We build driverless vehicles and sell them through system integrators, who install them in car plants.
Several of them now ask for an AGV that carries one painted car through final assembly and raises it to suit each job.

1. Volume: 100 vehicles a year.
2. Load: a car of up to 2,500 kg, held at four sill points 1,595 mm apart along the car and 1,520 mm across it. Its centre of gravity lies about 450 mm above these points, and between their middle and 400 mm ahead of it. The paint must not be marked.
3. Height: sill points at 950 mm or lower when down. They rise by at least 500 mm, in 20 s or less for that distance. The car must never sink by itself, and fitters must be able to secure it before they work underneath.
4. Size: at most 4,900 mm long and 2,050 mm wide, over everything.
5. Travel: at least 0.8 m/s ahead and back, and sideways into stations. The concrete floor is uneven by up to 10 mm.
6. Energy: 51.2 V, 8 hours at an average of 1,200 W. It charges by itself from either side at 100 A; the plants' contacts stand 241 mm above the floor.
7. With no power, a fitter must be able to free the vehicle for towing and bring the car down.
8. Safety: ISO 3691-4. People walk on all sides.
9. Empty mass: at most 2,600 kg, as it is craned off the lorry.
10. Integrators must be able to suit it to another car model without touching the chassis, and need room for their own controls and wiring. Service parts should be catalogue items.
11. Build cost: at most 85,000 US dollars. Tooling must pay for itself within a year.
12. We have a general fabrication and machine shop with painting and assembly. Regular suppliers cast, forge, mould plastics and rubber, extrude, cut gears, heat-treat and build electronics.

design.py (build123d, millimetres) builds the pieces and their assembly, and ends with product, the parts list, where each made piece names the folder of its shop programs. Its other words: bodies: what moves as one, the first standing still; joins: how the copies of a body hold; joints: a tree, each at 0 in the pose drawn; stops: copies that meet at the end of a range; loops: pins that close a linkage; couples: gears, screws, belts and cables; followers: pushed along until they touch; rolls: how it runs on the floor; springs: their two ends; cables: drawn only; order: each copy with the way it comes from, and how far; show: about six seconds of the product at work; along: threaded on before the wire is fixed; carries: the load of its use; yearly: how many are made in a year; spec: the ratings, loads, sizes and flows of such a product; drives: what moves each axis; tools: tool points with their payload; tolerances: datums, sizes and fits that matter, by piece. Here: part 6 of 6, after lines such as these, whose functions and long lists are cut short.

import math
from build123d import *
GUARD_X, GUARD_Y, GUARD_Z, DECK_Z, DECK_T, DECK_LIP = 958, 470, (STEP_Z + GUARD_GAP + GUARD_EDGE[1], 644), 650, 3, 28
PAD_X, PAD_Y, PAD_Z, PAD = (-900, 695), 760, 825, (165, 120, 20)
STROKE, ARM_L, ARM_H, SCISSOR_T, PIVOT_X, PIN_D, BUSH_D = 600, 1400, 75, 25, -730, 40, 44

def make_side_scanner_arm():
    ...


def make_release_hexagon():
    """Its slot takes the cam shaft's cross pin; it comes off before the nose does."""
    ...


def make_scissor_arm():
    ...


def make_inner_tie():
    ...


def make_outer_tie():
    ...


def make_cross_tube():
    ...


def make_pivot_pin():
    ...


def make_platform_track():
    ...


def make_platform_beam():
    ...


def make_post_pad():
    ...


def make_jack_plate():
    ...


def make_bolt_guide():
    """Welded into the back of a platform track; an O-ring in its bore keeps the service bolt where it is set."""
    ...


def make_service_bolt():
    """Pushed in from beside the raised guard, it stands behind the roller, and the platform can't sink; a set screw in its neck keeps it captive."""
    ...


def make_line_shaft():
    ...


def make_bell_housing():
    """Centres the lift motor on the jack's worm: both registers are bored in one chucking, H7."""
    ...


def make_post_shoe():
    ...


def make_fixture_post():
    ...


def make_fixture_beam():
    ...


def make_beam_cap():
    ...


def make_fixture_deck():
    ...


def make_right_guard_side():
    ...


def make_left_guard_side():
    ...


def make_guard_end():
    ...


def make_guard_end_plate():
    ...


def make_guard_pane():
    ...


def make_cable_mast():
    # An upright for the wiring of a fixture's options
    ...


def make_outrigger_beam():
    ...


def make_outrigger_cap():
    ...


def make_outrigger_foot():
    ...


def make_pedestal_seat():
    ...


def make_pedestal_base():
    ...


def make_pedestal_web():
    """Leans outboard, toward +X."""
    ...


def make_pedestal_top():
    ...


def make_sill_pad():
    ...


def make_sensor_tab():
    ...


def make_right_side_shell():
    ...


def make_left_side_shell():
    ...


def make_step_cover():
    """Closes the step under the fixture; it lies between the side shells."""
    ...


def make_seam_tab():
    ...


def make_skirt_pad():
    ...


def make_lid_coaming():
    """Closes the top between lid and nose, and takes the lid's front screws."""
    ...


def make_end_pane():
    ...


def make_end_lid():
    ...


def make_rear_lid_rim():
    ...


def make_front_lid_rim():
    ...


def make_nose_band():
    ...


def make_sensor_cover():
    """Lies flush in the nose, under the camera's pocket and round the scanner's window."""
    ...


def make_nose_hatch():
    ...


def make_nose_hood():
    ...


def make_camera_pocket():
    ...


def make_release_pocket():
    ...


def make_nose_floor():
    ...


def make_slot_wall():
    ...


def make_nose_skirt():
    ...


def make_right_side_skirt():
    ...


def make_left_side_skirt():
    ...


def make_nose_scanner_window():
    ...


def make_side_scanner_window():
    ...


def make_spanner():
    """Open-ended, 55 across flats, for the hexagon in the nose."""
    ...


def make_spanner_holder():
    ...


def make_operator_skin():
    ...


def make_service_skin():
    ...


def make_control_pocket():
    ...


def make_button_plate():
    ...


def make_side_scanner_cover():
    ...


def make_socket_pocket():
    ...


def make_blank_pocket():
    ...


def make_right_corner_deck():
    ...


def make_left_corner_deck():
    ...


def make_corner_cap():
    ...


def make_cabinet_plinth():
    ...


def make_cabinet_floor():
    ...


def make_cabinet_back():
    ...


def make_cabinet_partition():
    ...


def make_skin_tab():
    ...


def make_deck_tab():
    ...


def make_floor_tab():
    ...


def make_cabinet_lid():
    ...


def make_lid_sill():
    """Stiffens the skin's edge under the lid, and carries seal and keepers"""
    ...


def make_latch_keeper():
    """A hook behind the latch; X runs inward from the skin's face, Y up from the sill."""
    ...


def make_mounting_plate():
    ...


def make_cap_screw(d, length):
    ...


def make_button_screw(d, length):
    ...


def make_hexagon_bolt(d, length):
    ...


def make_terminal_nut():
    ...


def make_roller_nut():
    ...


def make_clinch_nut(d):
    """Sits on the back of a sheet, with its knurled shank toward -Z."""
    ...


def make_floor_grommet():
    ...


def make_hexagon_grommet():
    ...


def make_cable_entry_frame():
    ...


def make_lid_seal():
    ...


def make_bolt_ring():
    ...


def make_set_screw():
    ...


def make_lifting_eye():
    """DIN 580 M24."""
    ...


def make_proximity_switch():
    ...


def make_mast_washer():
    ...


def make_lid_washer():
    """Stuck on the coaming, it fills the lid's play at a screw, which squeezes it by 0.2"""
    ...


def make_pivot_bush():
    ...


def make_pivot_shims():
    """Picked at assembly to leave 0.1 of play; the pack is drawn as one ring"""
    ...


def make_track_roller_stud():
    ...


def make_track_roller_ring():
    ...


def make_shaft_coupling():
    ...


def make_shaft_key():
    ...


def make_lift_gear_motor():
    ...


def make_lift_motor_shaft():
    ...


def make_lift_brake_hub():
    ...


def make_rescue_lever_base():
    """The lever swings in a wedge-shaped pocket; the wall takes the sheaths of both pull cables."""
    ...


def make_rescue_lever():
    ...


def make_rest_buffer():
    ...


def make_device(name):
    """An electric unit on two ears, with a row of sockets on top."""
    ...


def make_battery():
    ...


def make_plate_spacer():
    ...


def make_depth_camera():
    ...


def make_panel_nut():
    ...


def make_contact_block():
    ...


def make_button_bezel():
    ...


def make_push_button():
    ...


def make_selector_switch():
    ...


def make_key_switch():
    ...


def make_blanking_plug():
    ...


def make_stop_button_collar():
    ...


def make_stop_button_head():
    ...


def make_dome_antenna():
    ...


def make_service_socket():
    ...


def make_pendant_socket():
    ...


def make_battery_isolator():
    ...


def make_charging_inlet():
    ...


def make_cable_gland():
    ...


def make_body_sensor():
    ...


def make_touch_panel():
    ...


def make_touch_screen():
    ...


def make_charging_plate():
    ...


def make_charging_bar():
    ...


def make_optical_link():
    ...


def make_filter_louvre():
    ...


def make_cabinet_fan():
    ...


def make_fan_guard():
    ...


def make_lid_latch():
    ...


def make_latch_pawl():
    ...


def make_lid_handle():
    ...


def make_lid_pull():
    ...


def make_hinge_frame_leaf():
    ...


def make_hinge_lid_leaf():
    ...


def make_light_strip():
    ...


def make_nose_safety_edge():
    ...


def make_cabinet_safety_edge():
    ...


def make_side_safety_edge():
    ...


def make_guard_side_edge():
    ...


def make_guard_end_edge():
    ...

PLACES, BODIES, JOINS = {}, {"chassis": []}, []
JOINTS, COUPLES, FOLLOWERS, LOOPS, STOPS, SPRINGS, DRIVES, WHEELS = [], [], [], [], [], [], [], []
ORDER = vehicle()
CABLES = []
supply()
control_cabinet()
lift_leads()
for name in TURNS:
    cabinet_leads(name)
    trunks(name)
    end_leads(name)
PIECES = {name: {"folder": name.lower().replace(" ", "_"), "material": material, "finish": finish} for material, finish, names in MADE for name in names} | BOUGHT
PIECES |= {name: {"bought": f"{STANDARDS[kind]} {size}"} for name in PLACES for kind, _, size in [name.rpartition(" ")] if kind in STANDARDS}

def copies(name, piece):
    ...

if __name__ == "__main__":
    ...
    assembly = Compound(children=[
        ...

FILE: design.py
        *copies("Lift brake hub", make_lift_brake_hub()),  # Lift brake hub
        *copies("Cap screw with thread lock M6x60", make_cap_screw(6, 60)),  # Cap screw with thread lock M6x60
        *copies("Line shaft", make_line_shaft()),  # Line shaft
        *copies("Shaft key", make_shaft_key()),  # Shaft key
        *copies("Shaft coupling", make_shaft_coupling()),  # Shaft coupling
        *copies("Bell housing", make_bell_housing()),  # Bell housing
        *copies("Cap screw with thread lock M8x100", make_cap_screw(8, 100)),  # Cap screw with thread lock M8x100
        *copies("Safety switch", make_proximity_switch()),  # Safety switch
        *copies("Lowering brake", make_device("Lowering brake")),  # Lowering brake
        *copies("Pivot shims", make_pivot_shims()),  # Pivot shims
        *copies("Lift gear motor", make_lift_gear_motor()),  # Lift gear motor
        *copies("Lift motor shaft", make_lift_motor_shaft()),  # Lift motor shaft
        *copies("Cap screw with thread lock M8x20", make_cap_screw(8, 20)),  # Cap screw with thread lock M8x20
        *copies("Rest buffer", make_rest_buffer()),  # Rest buffer
        *copies("Draw-wire encoder", make_device("Draw-wire encoder")),  # Draw-wire encoder
        *copies("Floor camera", make_device("Floor camera")),  # Floor camera
        *copies("Inner tie", make_inner_tie()),  # Inner tie
        *copies("Scissor arm", make_scissor_arm()),  # Scissor arm
        *copies("Pivot bush", make_pivot_bush()),  # Pivot bush
        *copies("Outer tie", make_outer_tie()),  # Outer tie
        *copies("Pivot pin", make_pivot_pin()),  # Pivot pin
        *copies("Track roller stud", make_track_roller_stud()),  # Track roller stud
        *copies("Track roller ring", make_track_roller_ring()),  # Track roller ring
        *copies("Roller nut", make_roller_nut()),  # Roller nut
        *copies("Cross tube", make_cross_tube()),  # Cross tube
        *copies("Platform beam", make_platform_beam()),  # Platform beam
        *copies("Jack plate", make_jack_plate()),  # Jack plate
        *copies("Platform track", make_platform_track()),  # Platform track
        *copies("Bolt guide", make_bolt_guide()),  # Bolt guide
        *copies("Bolt ring", make_bolt_ring()),  # Bolt ring
        *copies("Service bolt", make_service_bolt()),  # Service bolt
        *copies("Set screw with thread lock", make_set_screw()),  # Set screw with thread lock
        *copies("Post pad", make_post_pad()),  # Post pad
        *copies("Fixture beam", make_fixture_beam()),  # Fixture beam
        *copies("Beam cap", make_beam_cap()),  # Beam cap
        *copies("Fixture post", make_fixture_post()),  # Fixture post
        *copies("Post shoe", make_post_shoe()),  # Post shoe
        *copies("Cable mast", make_cable_mast()),  # Cable mast
        *copies("Mast washer", make_mast_washer()),  # Mast washer
        *copies("Cap screw with thread lock M6x50", make_cap_screw(6, 50)),  # Cap screw with thread lock M6x50
        *copies("Right side skirt", make_right_side_skirt()),  # Right side skirt
        *copies("Left side skirt", make_left_side_skirt()),  # Left side skirt
        *copies("Step cover", make_step_cover()),  # Step cover
        *copies("Right side shell", make_right_side_shell()),  # Right side shell
        *copies("Left side shell", make_left_side_shell()),  # Left side shell
        *copies("Lid coaming", make_lid_coaming()),  # Lid coaming
        *copies("Clinch nut M5", make_clinch_nut(5)),  # Clinch nut M5
        *copies("Lid washer", make_lid_washer()),  # Lid washer
        *copies("Clinch nut M4", make_clinch_nut(4)),  # Clinch nut M4
        *copies("Seam tab", make_seam_tab()),  # Seam tab
        *copies("End pane", make_end_pane()),  # End pane
        *copies("Button screw M4x8", make_button_screw(4, 8)),  # Button screw M4x8
        *copies("Nose band", make_nose_band()),  # Nose band
        *copies("Nose floor", make_nose_floor()),  # Nose floor
        *copies("Slot wall", make_slot_wall()),  # Slot wall
        *copies("Nose skirt", make_nose_skirt()),  # Nose skirt
        *copies("Nose hood", make_nose_hood()),  # Nose hood
        *copies("Camera pocket", make_camera_pocket()),  # Camera pocket
        *copies("Release pocket", make_release_pocket()),  # Release pocket
        *copies("Sensor cover", make_sensor_cover()),  # Sensor cover
        *copies("Nose scanner window", make_nose_scanner_window()),  # Nose scanner window
        *copies("Light strip", make_light_strip()),  # Light strip
        *copies("Dome antenna", make_dome_antenna()),  # Dome antenna
        *copies("Panel nut", make_panel_nut()),  # Panel nut
        *copies("Stop button collar", make_stop_button_collar()),  # Stop button collar
        *copies("Stop button head", make_stop_button_head()),  # Stop button head
        *copies("Contact block", make_contact_block()),  # Contact block
        *copies("Depth camera", make_depth_camera()),  # Depth camera
        *copies("Hexagon grommet", make_hexagon_grommet()),  # Hexagon grommet
        *copies("Nose hatch", make_nose_hatch()),  # Nose hatch
        *copies("Release hexagon", make_release_hexagon()),  # Release hexagon
        *copies("Cap screw with thread lock M12x100", make_cap_screw(12, 100)),  # Cap screw with thread lock M12x100
        *copies("Button screw M6x16", make_button_screw(6, 16)),  # Button screw M6x16
        *copies("Button screw M5x8", make_button_screw(5, 8)),  # Button screw M5x8
        *copies("Button screw M6x10", make_button_screw(6, 10)),  # Button screw M6x10
        *copies("Lifting eye", make_lifting_eye()),  # Lifting eye
        *copies("End lid", make_end_lid()),  # End lid
        *copies("Rear lid rim", make_rear_lid_rim()),  # Rear lid rim
        *copies("Front lid rim", make_front_lid_rim()),  # Front lid rim
        *copies("Lid pull", make_lid_pull()),  # Lid pull
        *copies("Button screw M4x6", make_button_screw(4, 6)),  # Button screw M4x6
        *copies("Skirt pad", make_skirt_pad()),  # Skirt pad
        *copies("Side safety edge", make_side_safety_edge()),  # Side safety edge
        *copies("Nose safety edge", make_nose_safety_edge()),  # Nose safety edge
        *copies("Cap screw M5x8", make_cap_screw(5, 8)),  # Cap screw M5x8
        *copies("Spanner holder", make_spanner_holder()),  # Spanner holder
        *copies("Spanner", make_spanner()),  # Spanner
        *copies("Cap screw M6x16", make_cap_screw(6, 16)),  # Cap screw M6x16
        *copies("Fixture deck", make_fixture_deck()),  # Fixture deck
        *copies("Right guard side", make_right_guard_side()),  # Right guard side
        *copies("Guard side edge", make_guard_side_edge()),  # Guard side edge
        *copies("Cable gland", make_cable_gland()),  # Cable gland
        *copies("Button screw M5x10", make_button_screw(5, 10)),  # Button screw M5x10
        *copies("Guard pane", make_guard_pane()),  # Guard pane
        *copies("Left guard side", make_left_guard_side()),  # Left guard side
        *copies("Cap screw with thread lock M10x16", make_cap_screw(10, 16)),  # Cap screw with thread lock M10x16
        *copies("Guard end", make_guard_end()),  # Guard end
        *copies("Guard end plate", make_guard_end_plate()),  # Guard end plate
        *copies("Guard end edge", make_guard_end_edge()),  # Guard end edge
        *copies("Cabinet floor", make_cabinet_floor()),  # Cabinet floor
        *copies("Cabinet back", make_cabinet_back()),  # Cabinet back
        *copies("Clinch nut M8", make_clinch_nut(8)),  # Clinch nut M8
        *copies("Clinch nut M6", make_clinch_nut(6)),  # Clinch nut M6
        *copies("Floor tab", make_floor_tab()),  # Floor tab
        *copies("Deck tab", make_deck_tab()),  # Deck tab
        *copies("Cabinet partition", make_cabinet_partition()),  # Cabinet partition
        *copies("Floor grommet", make_floor_grommet()),  # Floor grommet
        *copies("Skin tab", make_skin_tab()),  # Skin tab
        *copies("Lid switch", make_proximity_switch()),  # Lid switch
        *copies("Cable entry frame", make_cable_entry_frame()),  # Cable entry frame
        *copies("Side scanner arm", make_side_scanner_arm()),  # Side scanner arm
        *copies("Cap screw M5x12", make_cap_screw(5, 12)),  # Cap screw M5x12
        *copies("Cap screw with thread lock M6x10", make_cap_screw(6, 10)),  # Cap screw with thread lock M6x10
        *copies("Plate spacer", make_plate_spacer()),  # Plate spacer
        *copies("Mounting plate", make_mounting_plate()),  # Mounting plate
        *copies("Converter fuse", make_device("Converter fuse")),  # Converter fuse
        *copies("Contactor", make_device("Contactor")),  # Contactor
        *copies("Distribution block", make_device("Distribution block")),  # Distribution block
        *copies("Converter", make_device("Converter")),  # Converter
        *copies("Vehicle computer", make_device("Vehicle computer")),  # Vehicle computer
        *copies("Safety controller", make_device("Safety controller")),  # Safety controller
        *copies("Network switch", make_device("Network switch")),  # Network switch
        *copies("Radio", make_device("Radio")),  # Radio
        *copies("Precharge relay", make_device("Precharge relay")),  # Precharge relay
        *copies("Charge controller", make_device("Charge controller")),  # Charge controller
        *copies("Rescue lever base", make_rescue_lever_base()),  # Rescue lever base
        *copies("Rescue lever", make_rescue_lever()),  # Rescue lever
        *copies("Operator skin", make_operator_skin()),  # Operator skin
        *copies("Lid sill", make_lid_sill()),  # Lid sill
        *copies("Latch keeper", make_latch_keeper()),  # Latch keeper
        *copies("Cabinet plinth", make_cabinet_plinth()),  # Cabinet plinth
        *copies("Right corner deck", make_right_corner_deck()),  # Right corner deck
        *copies("Left corner deck", make_left_corner_deck()),  # Left corner deck
        *copies("Control pocket", make_control_pocket()),  # Control pocket
        *copies("Socket pocket", make_socket_pocket()),  # Socket pocket
        *copies("Lid seal", make_lid_seal()),  # Lid seal
        *copies("Corner cap", make_corner_cap()),  # Corner cap
        *copies("Filter louvre", make_filter_louvre()),  # Filter louvre
        *copies("Button screw M4x10", make_button_screw(4, 10)),  # Button screw M4x10
        *copies("Cabinet fan", make_cabinet_fan()),  # Cabinet fan
        *copies("Fan guard", make_fan_guard()),  # Fan guard
        *copies("Cap screw M4x40", make_cap_screw(4, 40)),  # Cap screw M4x40

        *copies("Side scanner window", make_side_scanner_window()),  # Side scanner window
        *copies("Charging plate", make_charging_plate()),  # Charging plate
        *copies("Charging bar", make_charging_bar()),  # Charging bar
        *copies("Terminal nut", make_terminal_nut()),  # Terminal nut
        *copies("Optical link", make_optical_link()),  # Optical link
        *copies("Side scanner cover", make_side_scanner_cover()),  # Side scanner cover
        *copies("Button screw M3x4", make_button_screw(3, 4)),  # Button screw M3x4
        *copies("Touch panel", make_touch_panel()),  # Touch panel
        *copies("Touch screen", make_touch_screen()),  # Touch screen
        *copies("Button plate", make_button_plate()),  # Button plate
        *copies("Button bezel", make_button_bezel()),  # Button bezel
        *copies("Key switch", make_key_switch()),  # Key switch
        *copies("Selector switch", make_selector_switch()),  # Selector switch
        *copies("Start button", make_push_button()),  # Start button
        *copies("Jog button", make_push_button()),  # Jog button
        *copies("Reset button", make_push_button()),  # Reset button
        *copies("Power lamp", make_push_button()),  # Power lamp
        *copies("Blanking plug", make_blanking_plug()),  # Blanking plug
        *copies("Halt button", make_push_button()),  # Halt button
        *copies("Buzzer", make_push_button()),  # Buzzer
        *copies("Service socket", make_service_socket()),  # Service socket
        *copies("Pendant socket", make_pendant_socket()),  # Pendant socket
        *copies("Cabinet lid", make_cabinet_lid()),  # Cabinet lid
        *copies("Lid handle", make_lid_handle()),  # Lid handle
        *copies("Lid latch", make_lid_latch()),  # Lid latch
        *copies("Latch pawl", make_latch_pawl()),  # Latch pawl
        *copies("Hinge frame leaf", make_hinge_frame_leaf()),  # Hinge frame leaf
        *copies("Hinge lid leaf", make_hinge_lid_leaf()),  # Hinge lid leaf
        *copies("Cabinet safety edge", make_cabinet_safety_edge()),  # Cabinet safety edge
        *copies("Button screw M4x5", make_button_screw(4, 5)),  # Button screw M4x5
        *copies("Main fuse", make_device("Main fuse")),  # Main fuse
        *copies("Charge fuse", make_device("Charge fuse")),  # Charge fuse
        *copies("Service skin", make_service_skin()),  # Service skin
        *copies("Blank pocket", make_blank_pocket()),  # Blank pocket
        *copies("Battery isolator", make_battery_isolator()),  # Battery isolator
        *copies("Charging inlet", make_charging_inlet()),  # Charging inlet
        *copies("Battery", make_battery()),  # Battery
        *copies("Outrigger beam", make_outrigger_beam()),  # Outrigger beam
        *copies("Outrigger foot", make_outrigger_foot()),  # Outrigger foot
        *copies("Outrigger cap", make_outrigger_cap()),  # Outrigger cap
        *copies("Pedestal seat", make_pedestal_seat()),  # Pedestal seat
        *copies("Pedestal base", make_pedestal_base()),  # Pedestal base
        *copies("Pedestal web", make_pedestal_web()),  # Pedestal web
        *copies("Pedestal top", make_pedestal_top()),  # Pedestal top
        *copies("Sill pad", make_sill_pad()),  # Sill pad
        *copies("Sensor tab", make_sensor_tab()),  # Sensor tab
        *copies("Hexagon bolt with thread lock M10x30", make_hexagon_bolt(10, 30)),  # Hexagon bolt with thread lock M10x30
        *copies("Body sensor", make_body_sensor()),  # Body sensor
        *copies("Hexagon bolt with thread lock M10x25", make_hexagon_bolt(10, 25)),  # Hexagon bolt with thread lock M10x25
    ])

product = {
    "name": "Car-body carrier AGV with scissor lift",
    "yearly": 100,
    "pieces": PIECES,
    "bodies": BODIES,
    "joins": JOINS,
    "joints": JOINTS,
    "stops": STOPS,
    "loops": LOOPS,
    "couples": COUPLES,
    "followers": FOLLOWERS,
    "springs": SPRINGS,
    "drives": DRIVES,
    "rolls": {"along": [1, 0, 0], "wheels": WHEELS},
    "tools": [{"on": "Fixture deck-1", "at": [sum(PAD_X) / 2, 0, DECK_Z], "payload_kg": 2500}],  # the car's weight acts midway between the pads, about 450 above them
    "carries": [{"on": [f"Sill pad-{k}" for k in (1, 2, 3, 4)], "newtons": 24525}],
    "tolerances": {"together": [["Frame end plate", "End flange"]]},  # the dowel holes are drilled and reamed through both, on the welded and bolted frames
    "cables": CABLES,
    "order": ORDER,
    "show": [{"move": {"roll": 900}, "seconds": 1.5}, {"move": {"lift": STROKE}, "seconds": 2}, {"move": {"steering A": 90, "steering B": 90}, "seconds": 1},
             {"move": {"steering A": 0, "steering B": 0, "lift": 0}, "seconds": 1.5}, {"move": {"roll": 0}, "seconds": 1}],
    "spec": {"size": [4404, 1842, PAD_Z], "grams": 2000000, "volts": 51.2, "watts": 1200, "run_hours": 8},
}
